Subject: Stopper cylinder for pallet transfer lines

We supply conveyor components to machine builders. They need a small pneumatic stopper cylinder, 20 mm bore and 15 mm stroke, that holds workpiece pallets at a station and lets them go on command. We expect to take 5,000 a year.

It bolts under a bracket with four M5 screws on a 22 mm square and centres in an 18 H8 hole. The rear face repeats the pattern, with a 9 H9 recess, as ISO 21287 has it for this bore; only light accessories hang there. Behind the bracket there is room for 42 mm square by 80 mm, plus the air fitting on one side. Mass should stay under 260 g.

Pallets weigh up to 10 kg, arrive at 0.3 m/s square to any of the four sides, and give about 1 mm on impact. Their underside runs 22.5 mm above the mounting face. The raised pin must overlap them by at least 6 mm and clear them by at least 6 mm when lowered. It must take a side blow of 1,370 N, and still release at 6 bar with a queue pressing on it with 230 N. Unloaded, it must release at 1.6 bar. Supply reaches 10 bar. If air or power fails, the line must stop. We want five cycles a second.

Our customers use M5 fittings with 4 mm tube, and magnetic switches for 5 mm T-slots, which must be able to read both end positions. The lines are indoors and dusty.

We know you as a turning and milling shop. At this volume, please keep to small, simple dies and moulds, and to assembly by hand at a bench.

**Design reasoning**

**What the pin has to survive**

A 10 kg pallet at 0.3 m/s carries 0.45 J. Stopped over 1 mm by something springy, that is 450 N on average and 900 N at the peak, so the 1,370 N blow covers it. The harder case is the release. The queue presses with 230 N while the pin slides, and at 6 bar a 20 mm bore has little force to spare.

If the air fails the line must stop, so the pin has to come out without air. A double-acting cylinder has no force left then. I let a spring push the pin out and air pull it in. The air works on the ring between bore and pin, and that sets the pin's size:

- A 16 mm pin leaves 113 mm², or 68 N at 6 bar. Pallet and guide friction alone exceed that.
- A 10 mm pin leaves 236 mm², but the blow bends it to 265 MPa, and its threaded tail would shrink with it.
- A 12 mm pin leaves 201 mm², or 121 N at 6 bar and 201 N at 10 bar. The blow bends it to 1,370 × 19 / 168 = 155 MPa at the bush.

I take 12 mm, in cold-drawn 303 stainless, which yields at 400 MPa or more.

**Getting the pin in under 230 N**

I measure along the axis from the rear face. The front face is at 70 mm, the pallet's underside at 92.5 mm and the raised tip at 100 mm. The pin is a lever on two supports, and their friction decides the release. I assume 0.15 at the pallet, 0.11 in greased guides, and a tenth of the pull for the seals.

With the bush inside a flat cap, behind its seal, it would bear at about 61 mm. With the second support on the piston at 37 mm, the release takes about 149 N, which is too much. With the bush further forward but both supports in the front cap, they are at most 20.5 mm apart and it takes 130 N. That also fails.

So the centring collar, which the 18 H8 hole asks for anyway, grows to 12.5 mm and carries the bush forward to 65.5–77.5 mm. The second support is an acetal ring near the rear of the piston, at 37 mm. The bush bears at about 73.5 mm, so the ring carries 230 × 19 / 36.5 = 120 N and the bush 350 N. Pallet 34.5 N, guides 51.6 N, seals 12.1 N and spring 11.1 N make 109 N against 121 N. When the pin has come in by 7.5 mm and is about to let go, the sum is 108 N: the spring is stronger, but the supports are further apart.

Under the full blow the same lever puts 2,080 N on the bush and 710 N on the ring. Over 12 × 12 mm the bush sees 14 MPa on average. I buy a wrapped, PTFE-lined bush and turn its joint to a corner, since pallets come square to the sides.

**Spring and stops**

The spring must beat the seals with the pin out and lose to 1.6 bar with it in. Wire of 0.9 mm, 12 mm outside and twelve active coils give 0.41 N/mm. From 60 mm free it is pressed to 32.8 mm and 17.3 mm, for 11 N and 17 N; 1.6 bar pulls with 32 N. Closed solid it is 15 × 0.9 = 13.5 mm. With the pin in, nearly all of its length hides in a 12.5 mm pocket in the rear cap and a 4 mm pocket in the piston.

A polyurethane pad at each end of the piston lands on the cap's spigot after 15.5 mm. A landed front pad could seal off all but the area inside its 15.6 mm recess: 78 mm² of 201, or 47 N at 6 bar. Four notches in its face let the air past.

**Four corners that do two jobs**

The cap screws want the corners, because switch slots take the middle of three sides and the air ports the fourth. The mounting pattern wants the same corners. I therefore hold each cap with two hollow M8 × 1 screws on one diagonal, with M5 threads inside, and tap M5 into the cap on the other diagonal. The front cap uses the opposite diagonal to the rear, so each barrel channel is tapped at one end only.

The barrel is extruded 6063-T6: slots, channels and a void that evens the port-side wall all come from one die. Milling them from solid would mean three undercut slots in every piece. The slot floors leave 2 mm to the bore. The M8 threads leave 1.56 mm, where 10 bar makes 1 × 10 / 1.56 = 6.4 MPa. The caps are 6061-T6, sawn off profiles, turned and milled, which needs no casting tools. The screws are cold headed.

**Piston, magnet and air**

The piston is turned 6061-T6, 19.2 mm across, so only ring and seal touch the bore. A bonded ring magnet between two stamped steel discs sits on its hub. An O-ring under a turned cover takes up the end play. The pin's shoulder clamps the cover, and its M8 × 1 tail screws into the piston. A hexagon socket in the tail and a slot across the piston let both be held from behind, so no tool grips the running surface.

Air enters the front cap through M5 and a 2 mm passage behind the bush, then runs along the pin to the piston. One stroke sweeps 201 × 15.5 = 3.1 cm³; in 0.1 s that is about 10 m/s in the passage. A bought U-cup seals the piston. A snap-in seal with a wiper keeps dust off the bush. The rear chamber breathes through a flush M5 filter. The cylinder has no electrics of its own; the user's switches slide in from the rear.

**Putting it together by hand**

Magnet, discs, O-ring and cover go on the piston, and the pin is screwed in to 5 N m with locker. Seal, ring and pads follow, and the piston enters the barrel from the front. The front cap, with bush and seal already in it, passes over the pin and gets its two screws. Then come spring, rear cap, its screws and the filter. The cap screws have removable locker, so undoing the front pair gives access to the piston seal, the pin seal and the front O-ring. The O-ring between pin and piston stays inside their bonded joint.

**Check against the request**

- Mounting, fittings, switch slots: met. M5 on 22 mm at both ends, 18 d9 collar, 9 H9 recess, M5 ports, three T-slots. The slots pass the magnet at both ends of travel; the signal is to be tested.
- Room: met, 36.5 mm square and 70 mm deep.
- Mass: 212 g is my aim. The pieces add up to about 232 g, so 260 g is met but my own figure is not yet: 20 g must still come off, first from the barrel, the heaviest piece.
- Stroke and pallet: met. Stroke is 15 mm +1/-0, overlap 7.5 mm, clearance at least 7.5 mm.
- Side blow, any side: met by calculation for a single blow, when mounted at the front. The pin's weakest section is its O-ring groove, 7.4 mm across: 713 N × 9.95 mm gives 178 MPa, plus about 73 MPa from tightening. A blow near the tip would make the 178 into 235 MPa, or 308 MPa with the tightening, still under the 400 MPa yield. That leaves out the notch: the groove's corners are drawn sharp and need a radius, and fatigue there must be worked out before release. So must denting, because the pin is not hardened and the length that pallets strike slides through the seal. The bush's front edge may see about 60 MPa until it beds in. Life under repeated blows is to be tested. Mounted by the rear face alone, the blow makes 1,370 × 80.5 = 110 N m, or over 3 kN on one rear cap screw against some 2.8 kN of preload, so the rear is for accessories only.
- Release at 6 bar under 230 N: to be tested. On paper it takes 109 N of the 121 N with the queue on the pallet's lower edge, and 118 N if it presses near the tip. This is the thinnest margin. With 1.4 times the friction at pallet and guides it needs 7.3 bar, so it is the first thing to test. If the pin sticks, it needs a low-friction coating and, within the 80 mm of room, a longer pin and barrel that set the supports further apart.
- Release at 1.6 bar, unloaded: met, 32 N against 17 N of spring plus seal drag.
- 10 bar: met, 6.4 MPa in the thinnest barrel wall under pressure, where 6063-T6 yields at 170 MPa or more.
- Stop on loss of air or power: to be tested. The spring's 11 N must beat the seal drag, which I expect to be about 4 N. On loss of power it also takes a normally closed 3/2 valve on the customer's side, which vents the port.
- Five cycles a second: to be tested with valve and tube.
- Dust: wiper and filter are in place; life to be tested.
- 5,000 a year, simple tools, bench assembly: met. The dies and moulds are for profiles, a flat disc, a screw and a small pad.

design.py (build123d, millimetres) builds the pieces and their assembly, and ends with product, the parts list, where each made piece names the folder of its shop programs. Its other words: bodies: what moves as one, the first standing still; joins: how the copies of a body hold; joints: a tree, each at 0 in the pose drawn; flexible: thin and springy; stops: copies that meet at the end of a range; springs: their two ends; order: each copy with the way it comes from, and how far; show: about six seconds of the product at work; stands: false if it is held, hung or bolted down; mounted: what a wall, door or bench holds; yearly: how many are made in a year; spec: the ratings, loads, sizes and flows of such a product; drives: what moves each axis; tools: tool points with their payload.

FILE: design.py
"""Compact pneumatic stopper cylinder, bore 20, stroke 15: a spring holds the pin out, air pulls it in.

Every piece is built along z, which points to the front. The ports look toward -x.
"""
import math

from build123d import *


# Ratings
BORE = 20  # H9
STROKE = 15  # +1/-0
TRAVEL = STROKE + 0.5  # pad to pad, in the middle of the stroke's tolerance
RATED_BAR = 6
MOST_BAR = 10
CYCLES_A_SECOND = 5
SIDE_BLOW = 1370  # newtons, on the extended pin
SIDE_LOAD = 230  # newtons while the pin draws in, at the rated pressure
PALLET_OVERLAP = STROKE / 2  # of the pallet with the extended pin
PALLET_FRICTION, GUIDE_FRICTION = 0.15, 0.11  # on the pin; in the greased bush and guide ring
SEAL_FRICTION = 0.1  # of the pull, for both lip seals and the wiper
PALLET_KG = 10

# Outline of barrel and caps
SIDE = 35.5
FRONT_SIDE = 36.5
ROLL_R = 12  # the upper and lower faces roll off to the sides from above the corner holes
EDGE_R = 0.8
REAR_T = 12
BARREL_L = 46.5
FRONT_T = 11.5
BREAK = 0.2  # broken edges
LEAD = 0.4  # lead-in chamfers
SEAL_LEAD = 0.7  # length of a 30 degree lead-in that a seal passes

# Slots for 5 mm T-slot cylinder switches
SLOT_ANGLES = (0, 90, 270)
SLOT_FLOOR = 12  # from the axis
SLOT_W = 6.7
SLOT_H = 3.2
SLOT_MOUTH = 5.5
SLOT_R = 0.4

# Mounting faces to ISO 21287: four M5 threads on a 22 mm square, centring recess 9 H9
HOLE_PITCH = 22
M5, M5_PITCH = 5, 0.8
MOUNT_BORE_D, MOUNT_BORE_DEPTH = 9, 5
RECESS_D, RECESS_DEPTH = 9, 2.1
FLOOR_R = 0.4  # blends the floors of counterbores and recess into their walls
COLLAR_SIZE, COLLAR_H = 18, 12.5  # centres the cylinder in an H8 hole of its bracket, and carries the bush close to the pallet
COLLAR_D = COLLAR_SIZE - 0.07  # d9: under size even when anodised and with the bush pressed in
REAR_SCREWS = [(s * HOLE_PITCH / 2, -s * HOLE_PITCH / 2) for s in (1, -1)]
FRONT_SCREWS = [(-x, y) for x, y in REAR_SCREWS]  # the other diagonal

# Hollow screws and their seats
M8, M8_PITCH = 8, 1  # fine thread of the screws and of the pin's tail
SEAT_D = 11.5
SEAT_DEPTH = 7
CLEARANCE_D = 8.6
HEAD_D, HEAD_CHAMFER = 10.5, 0.5
HEAD_H = SEAT_DEPTH - BREAK
SOCKET_AF, SOCKET_DEPTH = 7.1, 4.3  # double hexagon, for a 7 mm hexagon bit
SOCKET_MOUTH, SOCKET_LEAD = 8.3, 0.6
SOCKET_CONE = 0.9
SHANK_L = 15
NECK_L = 2  # unthreaded, at the rolling diameter
NECK_D = M8 - 0.65 * M8_PITCH
SCREW_POINT = 0.7

# Inside of the barrel
CHANNEL_D = 6.2  # corner channels as extruded; each is drilled to the tap's core size at its threaded end
CHANNEL_THREAD, CHANNEL_DRILLED = 12.5, 15.5
MOUTH_LEAD, MOUTH_ANGLE = 0.5, 30  # eases the seals into the bore
VOID_W, VOID_L, VOID_AT = 3.6, 10, 14  # evens the wall on the port side

# Spigots with O-rings 17 x 1.5
SPIGOT_D = BORE - 0.05
REAR_SPIGOT_L, FRONT_SPIGOT_L = 4, 5.5
ORING_BORE, ORING_CORD = 17, 1.5
ORING_GROOVE_D, ORING_GROOVE_W = 17.6, 2  # squeezes the cord by a fifth
ORING_AT = 1.9  # middle of the groove, from the barrel's end

# M5 air ports: a push-in fitting, 10 across flats, seals on the cap's flat side
PORT_AT = 6  # from the end faces
PORT_THREAD, PORT_DRILLED = 6.5, 8
PASSAGE_D = 2
DRILL_POINT = 140

# Pin guide in the front cap: the air enters behind the bush, so that its seat is whole all round
AIRWAY_D = 14.6  # the ring-shaped way along the pin, from the port to the chamber
BUSH_OD, BUSH_L, BUSH_LEAD, BUSH_JOINT = 14, 12, 0.6, 0.2  # wrapped bush to ISO 3547, sold oversize; its seat is K7 once anodised, as light alloy wants
JOINT_ANGLE = 45  # the bush's joint looks to a corner; pallets come square to a side
WEB_D, WEB_T = 12.5, 1  # the shoulder between bush and seal

# Pin seal with wiper: pushed straight into an open seat until its bead snaps into a groove; the pin then backs the bead
PIN_SEAL_OD, PIN_SEAL_H = 15.5, 4
SNAP_D, SNAP_W, SNAP_AT = 16.3, 0.7, 3  # bead and groove, and their front flank above the seat's floor
SEAL_PRESS = 0.3  # oversize of a lip seal, light enough for the spring; both lips share it, but it is all drawn on the groove's side

# Stop pin, of cold-drawn bar and not hardened
PIN_SIZE = 12
PIN_D = PIN_SIZE - 0.03
PIN_OUT = 30  # tip beyond the front face, extended
TIP_LEAD, TIP_ANGLE, TIP_BLEND = 1.5, 20, 2  # a rounded cone that opens the seal's lips
PILOT_SIZE, PILOT_L = 9, 7.5  # pilot and thread run-out both end within the piston's pilot bore, so that the shoulder seats
PILOT_D = PILOT_SIZE - 0.03
PILOT_RING_BORE, PILOT_RING_CORD = 7, 1  # O-ring that seals the pin in the piston
PILOT_GROOVE_D, PILOT_GROOVE_W, PILOT_GROOVE_AT = 7.4, 1.3, 5.9  # squeezes the cord by a fifth; its middle, from the shoulder
TAIL_L = 18.6  # pilot and thread
KEY_AF, KEY_DEPTH = 4.05, 4  # socket in the tail, for a 4 mm hexagon bit
KEY_CORE_D, KEY_CORE_DEPTH = 4.2, 5
RUN_OUT = 1.5 * M8_PITCH

# Piston
PISTON_D = BORE - 0.8  # only the guide ring touches the bore
LAND = 1
GUIDE_GROOVE_D, GUIDE_GROOVE_W = 17, 4
SEAL_GROOVE_D, SEAL_GROOVE_W = 14, 3
PISTON_SEAL_W = 2.55
HUB_D, HUB_L, HUB_LEAD = 11.9, 5, 0.3
PILOT_DEPTH = 5.8
DRIVE_SLOT_W, DRIVE_SLOT_DEPTH = 3.2, 2  # across the rear end: two dogs hold the piston here while the pin is tightened
COVER_T = 1.5
MAGNET_OD, MAGNET_ID, MAGNET_T = 18, 12, 3
DISC_ID, DISC_T = 12.2, 0.38
CUSHION_CORD = 1.5  # an O-ring on the hub, squeezed by a sixth under the cover, clamps magnet and discs
GUIDE_OD, GUIDE_W = BORE - 0.04, 3.8  # meets the bore before the pin can cock in its bush
GUIDE_GAP, GUIDE_SLANT = 1.6, 30

# End pads, snapped over a bead at each end of the piston
PAD_D, PAD_H, PAD_LIP = 18.8, 2.5, 1
NOSE_D, NOSE_NECK, NOSE_L = 14.6, 1.1, 1.7
BEAD_D, BEAD_LEAD = 15.4, 0.3
PAD_RECESS_D = BEAD_D + 0.2
NOTCHES, NOTCH_W, NOTCH_DEPTH = 4, 2, 0.6  # let the air past a pad that has landed

# Spring: 0.41 N/mm, 11 N with the pin out, 17 N with it in
SPRING_OD, SPRING_WIRE, SPRING_COILS, SPRING_FREE = 12, 0.9, 12, 60
POCKET_D = SPRING_OD + 0.5
CAP_POCKET_DEPTH, PISTON_POCKET_DEPTH = 12.5, 4

# Vent filter, flush in the rear port
FILTER_L, FILTER_AF, FILTER_DISC, FILTER_SUNK = 5.5, 2.5, 1.5, 0.2

# Lengths of the pieces, and places within them
M5_CORE, M8_CORE = M5 - M5_PITCH, M8 - M8_PITCH
REAR_L = REAR_T + REAR_SPIGOT_L
FRONT_TOP = FRONT_T + COLLAR_H
PIN_SEAL_FROM = FRONT_TOP - PIN_SEAL_H
BUSH_END = PIN_SEAL_FROM - WEB_T
BUSH_FROM = BUSH_END - BUSH_L
FRONT_PASSAGE = (FRONT_SIDE - AIRWAY_D + PASSAGE_D) / 2
REAR_PASSAGE = (SIDE - POCKET_D + PASSAGE_D) / 2
GUIDE_FROM = NOSE_L + LAND
SEAL_FROM = GUIDE_FROM + GUIDE_GROOVE_W + LAND
HUB_FROM = SEAL_FROM + SEAL_GROOVE_W + LAND
PISTON_L = HUB_FROM + HUB_L
COVER_L = COVER_T + NOSE_L

# Places along the axis, from the rear face, with the pin out
AXIS_Z = FRONT_SIDE / 2
FRONT_Y = REAR_T + BARREL_L
BODY_L = FRONT_Y + FRONT_T
TIP_Y = BODY_L + PIN_OUT
PISTON_Y = REAR_L + TRAVEL + PAD_H - NOSE_L
COVER_Y = PISTON_Y + PISTON_L
SHOULDER_Y = COVER_Y + COVER_L
MAGNET_Y = PISTON_Y + HUB_FROM + DISC_T
CUSHION_Y = (MAGNET_Y + MAGNET_T + DISC_T + COVER_Y) / 2
GUIDE_Y = PISTON_Y + GUIDE_FROM + GUIDE_GROOVE_W / 2
SPRING_Y = REAR_L - CAP_POCKET_DEPTH
SPRING_FITTED = PISTON_Y + PISTON_POCKET_DEPTH - SPRING_Y
PIN_L = TIP_Y - SHOULDER_Y
PALLET_Y = TIP_Y - PALLET_OVERLAP

# Letting a pallet go: the pin is a lever on the front of the bush and the guide ring, which bear 350 N and 120 N of a 230 N side load.
# Pallet 35 N, guides 52 N, seals 12 N and spring 11 N make 109 N, against 121 N of pull at 6 bar; the lever lengthens as the spring's force rises.
RING_AREA = math.pi / 4 * (BORE**2 - PIN_SIZE**2)
RATED_PULL, MOST_PULL = RING_AREA * RATED_BAR / 10, RING_AREA * MOST_BAR / 10
FULCRUM_Y = FRONT_Y + BUSH_END - BUSH_L / 3
GUIDE_LOAD = SIDE_LOAD * (PALLET_Y - FULCRUM_Y) / (FULCRUM_Y - GUIDE_Y)
RELEASE_DRAG = PALLET_FRICTION * SIDE_LOAD + GUIDE_FRICTION * (SIDE_LOAD + 2 * GUIDE_LOAD) + SEAL_FRICTION * RATED_PULL

UP = (Align.CENTER, Align.CENTER, Align.MIN)


def half_section(points):
    """A sketch through (radius, z) points, to be revolved about z."""
    with BuildSketch(Plane.XZ) as section:
        with BuildLine():
            Polyline(*points, close=True)
        make_face()
    return section.sketch


def cone_depth(d):
    """Length of a drill's point."""
    return d / 2 / math.tan(math.radians(DRILL_POINT / 2))


def circles(part, radius, z):
    """The round edges of that radius at that height."""
    return [e for e in part.edges().filter_by(GeomType.CIRCLE) if abs(e.radius - radius) < 1e-3 and abs(e.arc_center.Z - z) < 1e-3]


def outline(side):
    """The square with rolled-off corners that barrel and caps share."""
    half, flat = side / 2, HOLE_PITCH / 2
    radius = ROLL_R + (side - SIDE) / 2
    shoulder = half - radius + math.sqrt(radius**2 - (half - flat) ** 2)
    with BuildSketch() as section:
        with BuildLine():
            Line((0, half), (flat, half))
            RadiusArc((flat, half), (half, shoulder), radius)
            Line((half, shoulder), (half, 0))
            mirror(about=Plane.YZ)
            mirror(about=Plane.XZ)
        make_face()
        fillet([v for v in section.vertices() if abs(abs(v.Y) - shoulder) < 1e-3], EDGE_R)
    return section.sketch


def slotted_outline():
    """The outline with its three switch slots."""
    under_lip = SLOT_FLOOR + SLOT_H
    lip = under_lip + (SLOT_W - SLOT_MOUTH) / 2
    flank = [(SLOT_FLOOR, SLOT_W / 2), (under_lip, SLOT_W / 2), (lip, SLOT_MOUTH / 2), (SIDE, SLOT_MOUTH / 2)]
    with BuildSketch() as section:
        add(outline(SIDE))
        with Locations([Rot(0, 0, angle) for angle in SLOT_ANGLES]):
            Polygon(*[(x, -y) for x, y in flank], *flank[::-1], align=None, mode=Mode.SUBTRACT)
        fillet([v for v in section.vertices() if SLOT_MOUTH / 3 < min(abs(v.X), abs(v.Y)) < SLOT_W], SLOT_R)
    return section.sketch


def barrel_section(bore):
    """The barrel's extruded section."""
    with BuildSketch() as section:
        add(slotted_outline())
        Circle(bore / 2, mode=Mode.SUBTRACT)
        with Locations(REAR_SCREWS + FRONT_SCREWS):
            Circle(CHANNEL_D / 2, mode=Mode.SUBTRACT)
        with Locations((-VOID_AT, 0)):
            SlotOverall(VOID_L, VOID_W, rotation=90, mode=Mode.SUBTRACT)
    return section.sketch


def socket_corners():
    """The corners of two hexagons, turned 30 degrees against each other."""
    outer = SOCKET_AF / 2 / math.cos(math.radians(30))
    inner = SOCKET_AF / 2 / math.cos(math.radians(15))
    return [((inner if k % 2 else outer) * math.cos(math.radians(15 * k)), (inner if k % 2 else outer) * math.sin(math.radians(15 * k))) for k in range(24)]


def spigot(root, way, length):
    """(radius, z) along a cap's spigot, from its root over the O-ring groove to its tip."""
    r, floor = SPIGOT_D / 2, ORING_GROOVE_D / 2
    near, far = ORING_AT - ORING_GROOVE_W / 2, ORING_AT + ORING_GROOVE_W / 2
    points = [(r, 0), (r, near), (floor, near), (floor, far), (r, far), (r, length - LEAD), (r - LEAD, length)]
    return [(radius, root + way * z) for radius, z in points]


def nose(root, way):
    """(radius, z) along the neck and bead that hold an end pad, from root to tip."""
    points = [(NOSE_D / 2, 0), (NOSE_D / 2, NOSE_NECK), (BEAD_D / 2, NOSE_NECK), (BEAD_D / 2, NOSE_L - BEAD_LEAD), (BEAD_D / 2 - BEAD_LEAD, NOSE_L)]
    return [(radius, root + way * z) for radius, z in points]


def snap_bead(floor):
    """(radius, z) along the pin seal's bead, and its groove: a ramp behind, a square flank in front."""
    seat, snap, flank = PIN_SEAL_OD / 2, SNAP_D / 2, floor + SNAP_AT
    return [(seat, flank - SNAP_W - SEAL_LEAD), (snap, flank - SNAP_W), (snap, flank), (seat, flank)]


def bush_seat():
    """(radius, z) through the front cap, from the spigot's tip along the air way and the bush's seat to its shoulder."""
    airway, seat, mouth = AIRWAY_D / 2, BUSH_OD / 2, BUSH_FROM + BUSH_LEAD
    return [(airway + BREAK, -FRONT_SPIGOT_L), (airway, BREAK - FRONT_SPIGOT_L), (airway, mouth - 2 * LEAD), (seat, mouth), (seat, BUSH_END), (WEB_D / 2, BUSH_END)]


def screw_seat(thickness):
    """The seat and clearance hole of a hollow screw, down from z = 0."""
    seat, clearance = SEAT_D / 2, CLEARANCE_D / 2
    with BuildPart() as hole:
        revolve(half_section([(0, 0), (seat + BREAK, 0), (seat, -BREAK), (seat, -SEAT_DEPTH), (clearance, -SEAT_DEPTH), (clearance, -thickness), (0, -thickness)]), Axis.Z)
    return hole.part


def recess(d, depth):
    """A round recess with a broken mouth and a blended floor, down from z = 0."""
    with BuildPart() as hole:
        revolve(half_section([(0, 0), (d / 2 + BREAK, 0), (d / 2, -BREAK), (d / 2, -depth), (0, -depth)]), Axis.Z)
        fillet(circles(hole, d / 2, -depth), FLOOR_R)
    return hole.part


def mounting_hole(thickness):
    """A counterbore over a countersunk M5 thread, down from z = 0."""
    r, floor = M5 / 2, -MOUNT_BORE_DEPTH
    with BuildPart() as hole:
        add(recess(MOUNT_BORE_D, MOUNT_BORE_DEPTH))
        revolve(half_section([(0, floor), (r + BREAK, floor), (r, floor - BREAK), (r, -thickness), (0, -thickness)]), Axis.Z)
    return hole.part


def port(depth):
    """An M5 port with its passage, down from z = 0."""
    point = PORT_DRILLED + cone_depth(M5_CORE - PASSAGE_D)
    with BuildPart() as hole:
        revolve(half_section([
            (0, 0), (M5 / 2, 0), (M5 / 2, -PORT_THREAD),
            (M5_CORE / 2, -PORT_THREAD), (M5_CORE / 2, -PORT_DRILLED), (PASSAGE_D / 2, -point), (PASSAGE_D / 2, -depth),
            (0, -depth - cone_depth(PASSAGE_D))]), Axis.Z)
    return hole.part


def make_barrel():
    """From its rear end at z = 0."""
    r, lead = BORE / 2, MOUTH_LEAD / math.tan(math.radians(MOUTH_ANGLE))
    with BuildPart() as barrel:
        extrude(barrel_section(BORE), BARREL_L, dir=(0, 0, 1))
        revolve(half_section([(0, 0), (r + MOUTH_LEAD, 0), (r, lead), (0, lead)]), Axis.Z, mode=Mode.SUBTRACT)
        revolve(half_section([(0, BARREL_L), (r + MOUTH_LEAD, BARREL_L), (r, BARREL_L - lead), (0, BARREL_L - lead)]), Axis.Z, mode=Mode.SUBTRACT)
        with Locations([Location((x, y, 0)) for x, y in REAR_SCREWS] + [Location((x, y, BARREL_L), (180, 0, 0)) for x, y in FRONT_SCREWS]):
            Cylinder(M8_CORE / 2, CHANNEL_DRILLED, align=UP, mode=Mode.SUBTRACT)
            Cylinder(M8 / 2, CHANNEL_THREAD, align=UP, mode=Mode.SUBTRACT)
    return barrel.part


def make_rear_cap():
    """From its outer face at z = 0."""
    pocket = POCKET_D / 2
    with BuildPart() as cap:
        extrude(slotted_outline(), REAR_T, dir=(0, 0, 1))
        revolve(half_section([(0, REAR_T), *spigot(REAR_T, 1, REAR_SPIGOT_L), (0, REAR_L)]), Axis.Z)
        revolve(half_section([(0, SPRING_Y), (pocket, SPRING_Y), (pocket, REAR_L - LEAD), (pocket + LEAD, REAR_L), (0, REAR_L)]), Axis.Z, mode=Mode.SUBTRACT)
        with Locations(Rot(180, 0, 0)):
            add(recess(RECESS_D, RECESS_DEPTH), mode=Mode.SUBTRACT)
        with Locations([Location((x, y, 0), (180, 0, 0)) for x, y in REAR_SCREWS]):
            add(screw_seat(REAR_T), mode=Mode.SUBTRACT)
        with Locations([Location((x, y, 0), (180, 0, 0)) for x, y in FRONT_SCREWS]):
            add(mounting_hole(REAR_T), mode=Mode.SUBTRACT)
        with Locations(Location((-SIDE / 2, 0, PORT_AT), (0, -90, 0))):
            add(port(REAR_PASSAGE), mode=Mode.SUBTRACT)
    return cap.part


def make_front_cap():
    """From the face that bears on the barrel, at z = 0."""
    collar, seal = COLLAR_D / 2, PIN_SEAL_OD / 2
    inner = -FRONT_SPIGOT_L
    with BuildPart() as cap:
        extrude(outline(FRONT_SIDE), FRONT_T, dir=(0, 0, 1))
        revolve(half_section([(0, 0), *spigot(0, -1, FRONT_SPIGOT_L), (0, inner)]), Axis.Z)
        revolve(half_section([(0, FRONT_T), (collar, FRONT_T), (collar, FRONT_TOP - LEAD), (collar - LEAD, FRONT_TOP), (0, FRONT_TOP)]), Axis.Z)
        revolve(half_section([
            (0, inner), *bush_seat(), (WEB_D / 2, PIN_SEAL_FROM), (seal, PIN_SEAL_FROM), *snap_bead(PIN_SEAL_FROM),
            (seal, FRONT_TOP - SEAL_LEAD), (seal + LEAD, FRONT_TOP), (0, FRONT_TOP)]), Axis.Z, mode=Mode.SUBTRACT)
        with Locations([(x, y, FRONT_T) for x, y in FRONT_SCREWS]):
            add(screw_seat(FRONT_T), mode=Mode.SUBTRACT)
        with Locations([(x, y, FRONT_T) for x, y in REAR_SCREWS]):
            add(mounting_hole(FRONT_T), mode=Mode.SUBTRACT)
        with Locations(Location((-FRONT_SIDE / 2, 0, FRONT_T - PORT_AT), (0, -90, 0))):
            add(port(FRONT_PASSAGE), mode=Mode.SUBTRACT)
    return cap.part


def make_hollow_screw():
    """Holds a cap and offers an M5 mounting thread. The head bears on z = 0."""
    head, mouth, floor = HEAD_D / 2, SOCKET_MOUTH / 2, HEAD_H - SOCKET_DEPTH
    with BuildPart() as screw:
        revolve(half_section([
            (0, -SHANK_L), (M8 / 2 - SCREW_POINT, -SHANK_L), (M8 / 2, SCREW_POINT - SHANK_L), (M8 / 2, -NECK_L), (NECK_D / 2, -NECK_L), (NECK_D / 2, -BREAK),
            (NECK_D / 2 + BREAK, 0), (head - BREAK, 0), (head, BREAK), (head, HEAD_H - HEAD_CHAMFER), (head - HEAD_CHAMFER, HEAD_H), (0, HEAD_H)]), Axis.Z)
        with BuildSketch(Plane.XY.offset(floor)):
            Polygon(*socket_corners(), align=None)
        extrude(amount=SOCKET_DEPTH, mode=Mode.SUBTRACT)
        revolve(half_section([(0, HEAD_H), (mouth, HEAD_H), (mouth - SOCKET_LEAD, HEAD_H - SOCKET_LEAD), (0, HEAD_H - SOCKET_LEAD)]), Axis.Z, mode=Mode.SUBTRACT)
        revolve(half_section([(0, floor), (M5 / 2 + SOCKET_CONE, floor), (M5 / 2, floor - SOCKET_CONE), (M5 / 2, -SHANK_L), (0, -SHANK_L)]), Axis.Z, mode=Mode.SUBTRACT)
    return screw.part


def make_stop_pin():
    """From its shoulder at z = 0."""
    r, pilot, tail, core = PIN_D / 2, PILOT_D / 2, M8 / 2, KEY_CORE_D / 2
    tip = r - TIP_LEAD * math.tan(math.radians(TIP_ANGLE))
    near, far = PILOT_GROOVE_W / 2 - PILOT_GROOVE_AT, -PILOT_GROOVE_W / 2 - PILOT_GROOVE_AT
    with BuildPart() as pin:
        revolve(half_section([
            (0, -TAIL_L), (tail - SCREW_POINT, -TAIL_L), (tail, SCREW_POINT - TAIL_L), (tail, -PILOT_L - pilot + tail), (pilot, -PILOT_L), (pilot, 0),
            (r - BREAK, 0), (r, BREAK), (r, PIN_L - TIP_LEAD), (tip, PIN_L), (0, PIN_L)]), Axis.Z)
        fillet(circles(pin, pilot, 0) + circles(pin, tip, PIN_L), LEAD)
        fillet(circles(pin, r, PIN_L - TIP_LEAD), TIP_BLEND)
        revolve(half_section([(PILOT_GROOVE_D / 2, far), (r, far), (r, near), (PILOT_GROOVE_D / 2, near)]), Axis.Z, mode=Mode.SUBTRACT)
        revolve(half_section([
            (0, -TAIL_L), (core + LEAD, -TAIL_L), (core, LEAD - TAIL_L), (core, KEY_CORE_DEPTH - TAIL_L),
            (0, KEY_CORE_DEPTH + cone_depth(KEY_CORE_D) - TAIL_L)]), Axis.Z, mode=Mode.SUBTRACT)
        with BuildSketch(Plane.XY.offset(-TAIL_L)):
            RegularPolygon(KEY_AF / 2, 6, major_radius=False)
        extrude(amount=KEY_DEPTH, mode=Mode.SUBTRACT)
    return pin.part


def make_piston():
    """From the tip of its rear bead at z = 0."""
    r, hub, pilot, pocket = PISTON_D / 2, HUB_D / 2, PILOT_SIZE / 2, POCKET_D / 2
    with BuildPart() as piston:
        revolve(half_section([
            (0, 0), *nose(NOSE_L, -1)[::-1], (r - BREAK, NOSE_L), (r, NOSE_L + BREAK), (r, HUB_FROM - BREAK), (r - BREAK, HUB_FROM),
            (hub, HUB_FROM), (hub, PISTON_L - HUB_LEAD), (hub - HUB_LEAD, PISTON_L), (0, PISTON_L)]), Axis.Z)
        for start, width, d in ((GUIDE_FROM, GUIDE_GROOVE_W, GUIDE_GROOVE_D), (SEAL_FROM, SEAL_GROOVE_W, SEAL_GROOVE_D)):
            revolve(half_section([(d / 2, start), (BORE / 2, start), (BORE / 2, start + width), (d / 2, start + width)]), Axis.Z, mode=Mode.SUBTRACT)
        revolve(half_section([
            (0, 0), (pocket + LEAD, 0), (pocket, LEAD), (pocket, PISTON_POCKET_DEPTH), (M8 / 2, PISTON_POCKET_DEPTH), (M8 / 2, PISTON_L - PILOT_DEPTH - pilot + M8 / 2),
            (pilot, PISTON_L - PILOT_DEPTH), (pilot, PISTON_L - SEAL_LEAD), (pilot + HUB_LEAD, PISTON_L), (0, PISTON_L)]), Axis.Z, mode=Mode.SUBTRACT)
        Box(BORE, DRIVE_SLOT_W, DRIVE_SLOT_DEPTH, align=UP, mode=Mode.SUBTRACT)
    return piston.part


def make_magnet_cover():
    """The front half of the piston: it shuts the magnet in and carries the front pad. It bears on the hub at z = 0."""
    r, pilot = PISTON_D / 2, PILOT_SIZE / 2
    with BuildPart() as cover:
        revolve(half_section([
            (pilot, BREAK), (pilot + BREAK, 0), (r - BREAK, 0), (r, BREAK), (r, COVER_T - BREAK), (r - BREAK, COVER_T), *nose(COVER_T, 1),
            (pilot + LEAD, COVER_L), (pilot, COVER_L - SEAL_LEAD)]), Axis.Z)
    return cover.part


def make_pole_disc():
    with BuildPart() as disc:
        with BuildSketch():
            Circle(MAGNET_OD / 2)
            Circle(DISC_ID / 2, mode=Mode.SUBTRACT)
        extrude(amount=DISC_T)
    return disc.part


def make_ring_magnet():
    with BuildPart() as magnet:
        with BuildSketch():
            Circle(MAGNET_OD / 2)
            Circle(MAGNET_ID / 2, mode=Mode.SUBTRACT)
        extrude(amount=MAGNET_T)
        chamfer(magnet.edges().filter_by(GeomType.CIRCLE), BREAK)
    return magnet.part


def make_guide_ring():
    """A band with a slanted split, about z = 0."""
    inner, outer, half = GUIDE_GROOVE_D / 2, GUIDE_OD / 2, GUIDE_W / 2
    with BuildPart() as ring:
        revolve(half_section([(inner, -half), (outer - BREAK, -half), (outer, BREAK - half), (outer, half - BREAK), (outer - BREAK, half), (inner, half)]), Axis.Z)
        with Locations(Location((inner, 0, 0), (GUIDE_SLANT, 0, 0))):
            Box(inner, GUIDE_GAP, 2 * GUIDE_W, mode=Mode.SUBTRACT)
    return ring.part


def make_end_pad():
    """Its back lies on z = 0."""
    with BuildPart() as pad:
        revolve(half_section([
            (NOSE_D / 2, BEAD_LEAD), (NOSE_D / 2 + BEAD_LEAD, 0), (PAD_D / 2, 0), (PAD_D / 2, PAD_H - BEAD_LEAD), (PAD_D / 2 - BEAD_LEAD, PAD_H),
            (PAD_RECESS_D / 2, PAD_H), (PAD_RECESS_D / 2, PAD_LIP), (NOSE_D / 2, PAD_LIP)]), Axis.Z)
        with Locations((0, 0, PAD_H - NOTCH_DEPTH)):
            with PolarLocations(PAD_D / 2, NOTCHES):
                Box(PAD_D / 3, NOTCH_W, NOTCH_DEPTH, align=UP, mode=Mode.SUBTRACT)
    return pad.part


def make_piston_seal():
    """A U-cup that opens toward the front chamber, the only one under pressure, about z = 0."""
    foot, lip, half = SEAL_GROOVE_D / 2, BORE / 2, PISTON_SEAL_W / 2
    middle = (foot + lip) / 2
    with BuildPart() as seal:
        revolve(half_section([
            (middle, 0), (middle - 2 * LEAD, half), (foot, half), (foot - SEAL_PRESS, half - LEAD), (foot, 0), (foot, -half),
            (lip - LEAD, -half), (lip - LEAD, 0), (lip, half - LEAD), (lip - BREAK, half), (middle + 2 * LEAD, half)]), Axis.Z)
    return seal.part


def make_pin_seal():
    """A U-cup that opens toward the pressure at z = 0, with a snap bead round its heel and a wiper lip in front."""
    r, outer = PIN_SIZE / 2, PIN_SEAL_OD / 2
    middle, bead = (r + outer) / 2, snap_bead(0)
    root = bead[0][1]
    with BuildPart() as seal:
        revolve(half_section([
            (middle, root), (middle + LEAD, 0), (outer - BREAK, 0), (outer + SEAL_PRESS, 2 * LEAD), *bead,
            (middle, SNAP_AT), (r + LEAD, PIN_SEAL_H), (r, PIN_SEAL_H), (r + BREAK, SNAP_AT), (r + BREAK, root),
            (r, LEAD), (r + BREAK, 0), (middle - LEAD, 0)]), Axis.Z)
    return seal.part


def make_bush():
    """Steel strip lined with bronze and PTFE."""
    r, outer = PIN_SIZE / 2, BUSH_OD / 2
    with BuildPart() as bush:
        revolve(half_section([
            (r, BREAK), (r + BREAK, 0), (outer - BREAK, 0), (outer, BUSH_LEAD), (outer, BUSH_L - BUSH_LEAD), (outer - BREAK, BUSH_L),
            (r + BREAK, BUSH_L), (r, BUSH_L - BREAK)]), Axis.Z)
        with PolarLocations(outer, 1, JOINT_ANGLE):
            Box(outer, BUSH_JOINT, BUSH_L, align=UP, mode=Mode.SUBTRACT)
    return bush.part


def o_ring_of(bore, cord):
    with BuildPart() as ring:
        Torus((bore + cord) / 2, cord / 2)
    return ring.part


def make_o_ring():
    return o_ring_of(ORING_BORE, ORING_CORD)


def make_pilot_o_ring():
    return o_ring_of(PILOT_RING_BORE, PILOT_RING_CORD)


def make_magnet_o_ring():
    return o_ring_of(MAGNET_ID, CUSHION_CORD)


def make_spring():
    with BuildPart() as spring:
        with BuildSketch():
            Circle(SPRING_OD / 2)
            Circle(SPRING_OD / 2 - SPRING_WIRE, mode=Mode.SUBTRACT)
        extrude(amount=SPRING_FITTED)
    return spring.part


def make_vent_filter():
    """A headless M5 body with a hexagon socket over a porous disc that the rear chamber breathes through; its outer end lies on z = 0."""
    with BuildPart() as vent:
        with Locations((0, 0, -FILTER_L)):
            Cylinder(M5 / 2, FILTER_L, align=UP)
        chamfer(vent.edges().filter_by(GeomType.CIRCLE), LEAD)
        with BuildSketch():
            RegularPolygon(FILTER_AF / 2, 6, major_radius=False)
        extrude(amount=FILTER_DISC - FILTER_L, mode=Mode.SUBTRACT)
    return vent.part


def forward(y, across=(0, 0)):
    """On the axis, or across from it as in the caps, with the piece's z toward the front."""
    return Location((across[0], y, AXIS_Z - across[1]), (-90, 0, 0))


def backward(y, across=(0, 0)):
    """The same with the piece's z toward the rear."""
    return Location((across[0], y, AXIS_Z - across[1]), (90, 0, 0))


if __name__ == "__main__":
    screw, disc, pad, o_ring = make_hollow_screw(), make_pole_disc(), make_end_pad(), make_o_ring()
    assembly = Compound(children=[
        forward(REAR_T) * make_barrel(),  # Barrel-1
        forward(0) * make_rear_cap(),  # Rear cap-1
        forward(FRONT_Y) * make_front_cap(),  # Front cap-1
        *[backward(SEAT_DEPTH, place) * screw for place in REAR_SCREWS],  # Hollow screw
        *[forward(BODY_L - SEAT_DEPTH, place) * screw for place in FRONT_SCREWS],  # Hollow screw
        forward(REAR_T + ORING_AT) * o_ring,  # O-ring-1
        forward(FRONT_Y - ORING_AT) * o_ring,  # O-ring-2
        forward(FRONT_Y + BUSH_FROM) * make_bush(),  # Bush-1
        forward(FRONT_Y + PIN_SEAL_FROM) * make_pin_seal(),  # Pin seal-1
        Location((FILTER_SUNK - SIDE / 2, PORT_AT, AXIS_Z), (0, -90, 0)) * make_vent_filter(),  # Vent filter-1
        forward(SPRING_Y) * make_spring(),  # Spring-1
        forward(SHOULDER_Y) * make_stop_pin(),  # Stop pin-1
        forward(SHOULDER_Y - PILOT_GROOVE_AT) * make_pilot_o_ring(),  # Pilot O-ring-1
        forward(PISTON_Y) * make_piston(),  # Piston-1
        forward(COVER_Y) * make_magnet_cover(),  # Magnet cover-1
        forward(MAGNET_Y) * make_ring_magnet(),  # Ring magnet-1
        forward(MAGNET_Y - DISC_T) * disc,  # Pole disc-1
        forward(MAGNET_Y + MAGNET_T) * disc,  # Pole disc-2
        forward(CUSHION_Y) * make_magnet_o_ring(),  # Magnet O-ring-1
        forward(PISTON_Y + SEAL_FROM + SEAL_GROOVE_W / 2) * make_piston_seal(),  # Piston seal-1
        forward(GUIDE_Y) * make_guide_ring(),  # Guide ring-1
        backward(PISTON_Y + NOSE_L) * pad,  # End pad-1
        forward(COVER_Y + COVER_T) * pad,  # End pad-2
    ])


def thread(male, d, pitch, start, end):
    return {"male": male, "d": d, "pitch": pitch, "from": list(start), "to": list(end)}


def on_axis(y):
    return [0, y, AXIS_Z]


FRONT, REAR = [0, 1, 0], [0, -1, 0]

# Supply: filtered air at 1.6 to 10 bar from an outside 3/2 valve, through 4 mm tube into the front M5 port.
# The rear chamber breathes through the vent filter. When the air is cut, the spring raises the pin.
# The unit has no electrics; the user's switches slide into the slots and sense the ring magnet.
product = {
    "name": "Compact pneumatic stopper cylinder 20 x 15",
    "yearly": 5000,
    "pieces": {
        "Barrel": {"folder": "barrel", "material": "aluminium 6063-T6", "finish": "anodised aluminium",
                   "threads": [thread(False, M8, M8_PITCH, (x, y, 0), (x, y, CHANNEL_THREAD)) for x, y in REAR_SCREWS]
                   + [thread(False, M8, M8_PITCH, (x, y, BARREL_L), (x, y, BARREL_L - CHANNEL_THREAD)) for x, y in FRONT_SCREWS]},
        "Rear cap": {"folder": "rear_cap", "material": "aluminium 6061-T6", "finish": "anodised aluminium"},
        "Front cap": {"folder": "front_cap", "material": "aluminium 6061-T6", "finish": "anodised aluminium"},
        "Hollow screw": {"folder": "hollow_screw", "material": "bolt steel 23MnB4", "finish": "zinc steel",
                         "threads": [thread(True, M8, M8_PITCH, (0, 0, -NECK_L), (0, 0, -SHANK_L))]},
        "Stop pin": {"folder": "stop_pin", "material": "stainless steel 303", "finish": "stainless steel",
                     "threads": [thread(True, M8, M8_PITCH, (0, 0, -PILOT_L - RUN_OUT), (0, 0, -TAIL_L))]},
        "Piston": {"folder": "piston", "material": "aluminium 6061-T6", "finish": "aluminium",
                   "threads": [thread(False, M8, M8_PITCH, (0, 0, PISTON_L - PILOT_DEPTH), (0, 0, PISTON_POCKET_DEPTH))]},
        "Magnet cover": {"folder": "magnet_cover", "material": "aluminium 6061-T6", "finish": "aluminium"},
        "Pole disc": {"folder": "pole_disc", "material": "steel DC01", "finish": "zinc steel"},
        "Guide ring": {"folder": "guide_ring", "material": "acetal (POM)", "finish": "white plastic", "flexible": True},
        "End pad": {"folder": "end_pad", "material": "TPU", "finish": "#d8b45a plastic"},
        "Spring": {"folder": "spring", "material": "spring steel", "finish": "steel"},
        "Ring magnet": {"bought": "ring magnet 18 x 12 x 3, polymer-bonded, magnetised along", "material": "bonded neodymium magnet", "finish": "dark grey plastic", "grams": 2.4},
        "Bush": {"bought": "wrapped composite bush 12 x 14 x 12", "material": "mild steel strip with sintered bronze and PTFE lining", "finish": "tin-plated steel", "grams": 3.68},
        "Piston seal": {"bought": "pneumatic piston seal 20 x 14 x 2.55, polyurethane u-cup, 16 bar", "material": "polyurethane rubber 85 shore a", "finish": "blue rubber", "grams": 0.4},
        "Pin seal": {"bought": "pneumatic snap-in rod seal with wiper 12 x 15.5 x 4, polyurethane u-cup, 16 bar", "material": "polyurethane rubber 94 shore a", "finish": "blue rubber", "grams": 0.3},
        "O-ring": {"bought": "ORING 17x1.5", "material": "rubber NBR", "finish": "black rubber"},
        "Pilot O-ring": {"bought": "ORING 7x1", "material": "rubber NBR", "finish": "black rubber"},
        "Magnet O-ring": {"bought": "ORING 12x1.5", "material": "rubber NBR", "finish": "black rubber"},
        "Vent filter": {"bought": "flush vent filter M5, sintered bronze silencer", "material": "sintered bronze", "finish": "bronze", "grams": 0.5,
                        "threads": [thread(True, M5, M5_PITCH, (0, 0, 0), (0, 0, -FILTER_L))]},
    },
    "bodies": {
        "housing": ["Barrel-1"],
        "piston rings": ["Piston seal-1", "Guide ring-1"],
        "pin": ["Stop pin-1", "Pilot O-ring-1", "Piston-1", "Magnet cover-1", "Ring magnet-1", "Pole disc-1", "Pole disc-2", "Magnet O-ring-1", "End pad-1", "End pad-2"],
    },
    "joins": [
        ["Bush-1", "Front cap-1", "press"],
        ["Stop pin-1", "Piston-1", "glue"],  # anaerobic locker, with activator, secures the thread
        ["Pole disc-1", "Ring magnet-1", "magnet"],
        ["Pole disc-2", "Ring magnet-1", "magnet"],
        ["Pin seal-1", "Front cap-1", "snap"],
        ["End pad-1", "Piston-1", "snap"],
        ["End pad-2", "Magnet cover-1", "snap"],
    ],
    "joints": [
        {"name": "stroke", "type": "slide", "on": "housing", "moves": "piston rings", "at": on_axis(FRONT_Y), "axis": FRONT, "range": [-TRAVEL, 0]},
        {"name": "spin", "type": "hinge", "on": "piston rings", "moves": "pin", "at": on_axis(PISTON_Y + SEAL_FROM), "axis": FRONT},
    ],
    "stops": [
        {"joint": "stroke", "at": 0, "between": ["End pad-2", "Front cap-1"]},
        {"joint": "stroke", "at": -TRAVEL, "between": ["End pad-1", "Rear cap-1"]},
    ],
    "springs": [{"copy": "Spring-1", "from": ["housing", on_axis(SPRING_Y)], "to": ["pin", on_axis(SPRING_Y + SPRING_FITTED)]}],
    # Air only pulls, and these forces are before spring and friction; the spring alone pushes the pin out
    "drives": [{"joint": "stroke", "by": ["Barrel-1", "Piston seal-1"], "rated": round(RATED_PULL), "peak": round(MOST_PULL),
                "speed": 2 * STROKE * CYCLES_A_SECOND, "brake": False}],
    # The payload is the pallet that the pin stops from the side; the conveyor bears its weight
    "tools": [{"on": "Stop pin-1", "at": on_axis(TIP_Y), "payload_kg": PALLET_KG}],
    "order": [
        {"put": ["Barrel-1"]},
        {"group": "pin", "steps": [
            {"put": ["Stop pin-1"]},
            {"put": ["Pilot O-ring-1"], "from": REAR, "travel": 15},  # greased, over a thimble that covers the thread
        ]},
        {"group": "piston", "steps": [
            {"put": ["Piston-1"]},
            {"put": ["Pole disc-1"], "from": FRONT, "travel": 10},
            {"put": ["Ring magnet-1"], "from": FRONT, "travel": 10},
            {"put": ["Pole disc-2"], "from": FRONT, "travel": 10},
            {"put": ["Magnet O-ring-1"], "from": FRONT, "travel": 10},
            {"put": ["Magnet cover-1"], "from": FRONT, "travel": 10},
            {"put": ["@pin"], "from": FRONT, "travel": 25},  # 5 N m: the piston stands on two dogs, and the bit comes up between them
            {"put": ["Piston seal-1"], "from": REAR, "travel": 15},
            {"put": ["Guide ring-1"], "from": REAR, "travel": 10},
            {"put": ["End pad-1"], "from": REAR, "travel": 10},
            {"put": ["End pad-2"], "from": FRONT, "travel": 55},
        ]},
        {"put": ["@piston"], "from": FRONT, "travel": 35},  # greased, the seal's heel first
        {"group": "front", "steps": [
            {"put": ["Front cap-1"]},
            {"put": ["Bush-1"], "from": REAR, "travel": 30},
            {"put": ["Pin seal-1"], "from": FRONT, "travel": 10},  # greased, with a plain mandrel
            {"put": ["O-ring-2"], "from": REAR, "travel": 10},
        ]},
        {"put": ["@front"], "from": FRONT, "travel": 55},
        {"put": ["Hollow screw-3", "Hollow screw-4"], "from": FRONT, "travel": 30},  # 4.5 N m, with removable thread locker
        {"put": ["Spring-1"], "from": REAR, "travel": 35},
        {"group": "rear", "steps": [
            {"put": ["Rear cap-1"]},
            {"put": ["O-ring-1"], "from": FRONT, "travel": 10},
        ]},
        {"put": ["@rear"], "from": REAR, "travel": 20},
        {"put": ["Hollow screw-1", "Hollow screw-2"], "from": REAR, "travel": 30},  # likewise
        {"put": ["Vent filter-1"], "from": [-1, 0, 0], "travel": 10},  # its thread is pre-coated with locker
    ],
    "show": [
        {"move": {"stroke": -TRAVEL}, "seconds": 0.8},  # air on: the pallet is let go
        {"move": {"stroke": -TRAVEL}, "seconds": 0.5},
        {"move": {"stroke": 0}, "seconds": 0.8},  # vented: the spring raises the pin
        {"move": {"spin": 90}, "seconds": 1},  # the next pallet rolls the pin round
        {"move": {"stroke": -TRAVEL}, "seconds": 0.8},
        {"move": {"stroke": -TRAVEL}, "seconds": 0.5},
        {"move": {"stroke": 0}, "seconds": 0.8},
        {"move": {"spin": 180}, "seconds": 0.8},
    ],
    "stands": False,
    "mounted": ["Front cap-1"],
    "spec": {
        "size": [FRONT_SIDE, TIP_Y, FRONT_SIDE],
        "grams": 212,
        "mates": [["Rear cap-1", "holes 22"], ["Front cap-1", "holes 22"], ["Front cap-1", "M5"], ["Rear cap-1", "M5"]],
        "loads": [
            {"on": "Stop pin-1", "newtons": SIDE_BLOW, "way": [0, 0, -1], "at": on_axis(PALLET_Y)},
            {"on": "Stop pin-1", "newtons": SIDE_BLOW, "way": [-1, 0, 0], "at": on_axis(PALLET_Y)},  # toward the port
            {"in": "Barrel-1", "bar": MOST_BAR},
        ],
        # The friction of pallet, guides and seals under the full side load, against the pull at 6 bar; the spring comes on top
        "work": [{"drive": "stroke", "by": "fluid", "out": "stroke", "travel": STROKE, "newtons": round(RELEASE_DRAG), "rated": round(RATED_PULL)}],
        # The front chamber is a dead end that fills and empties through one port; "out" lies in it
        "flows": [{"of": "air", "bar": MOST_BAR, "in": [2 - FRONT_SIDE / 2, BODY_L - PORT_AT, AXIS_Z],
                   "out": [-(MAGNET_OD + BORE) / 4, MAGNET_Y + MAGNET_T / 2, AXIS_Z], "bore": 1}],
    },
}
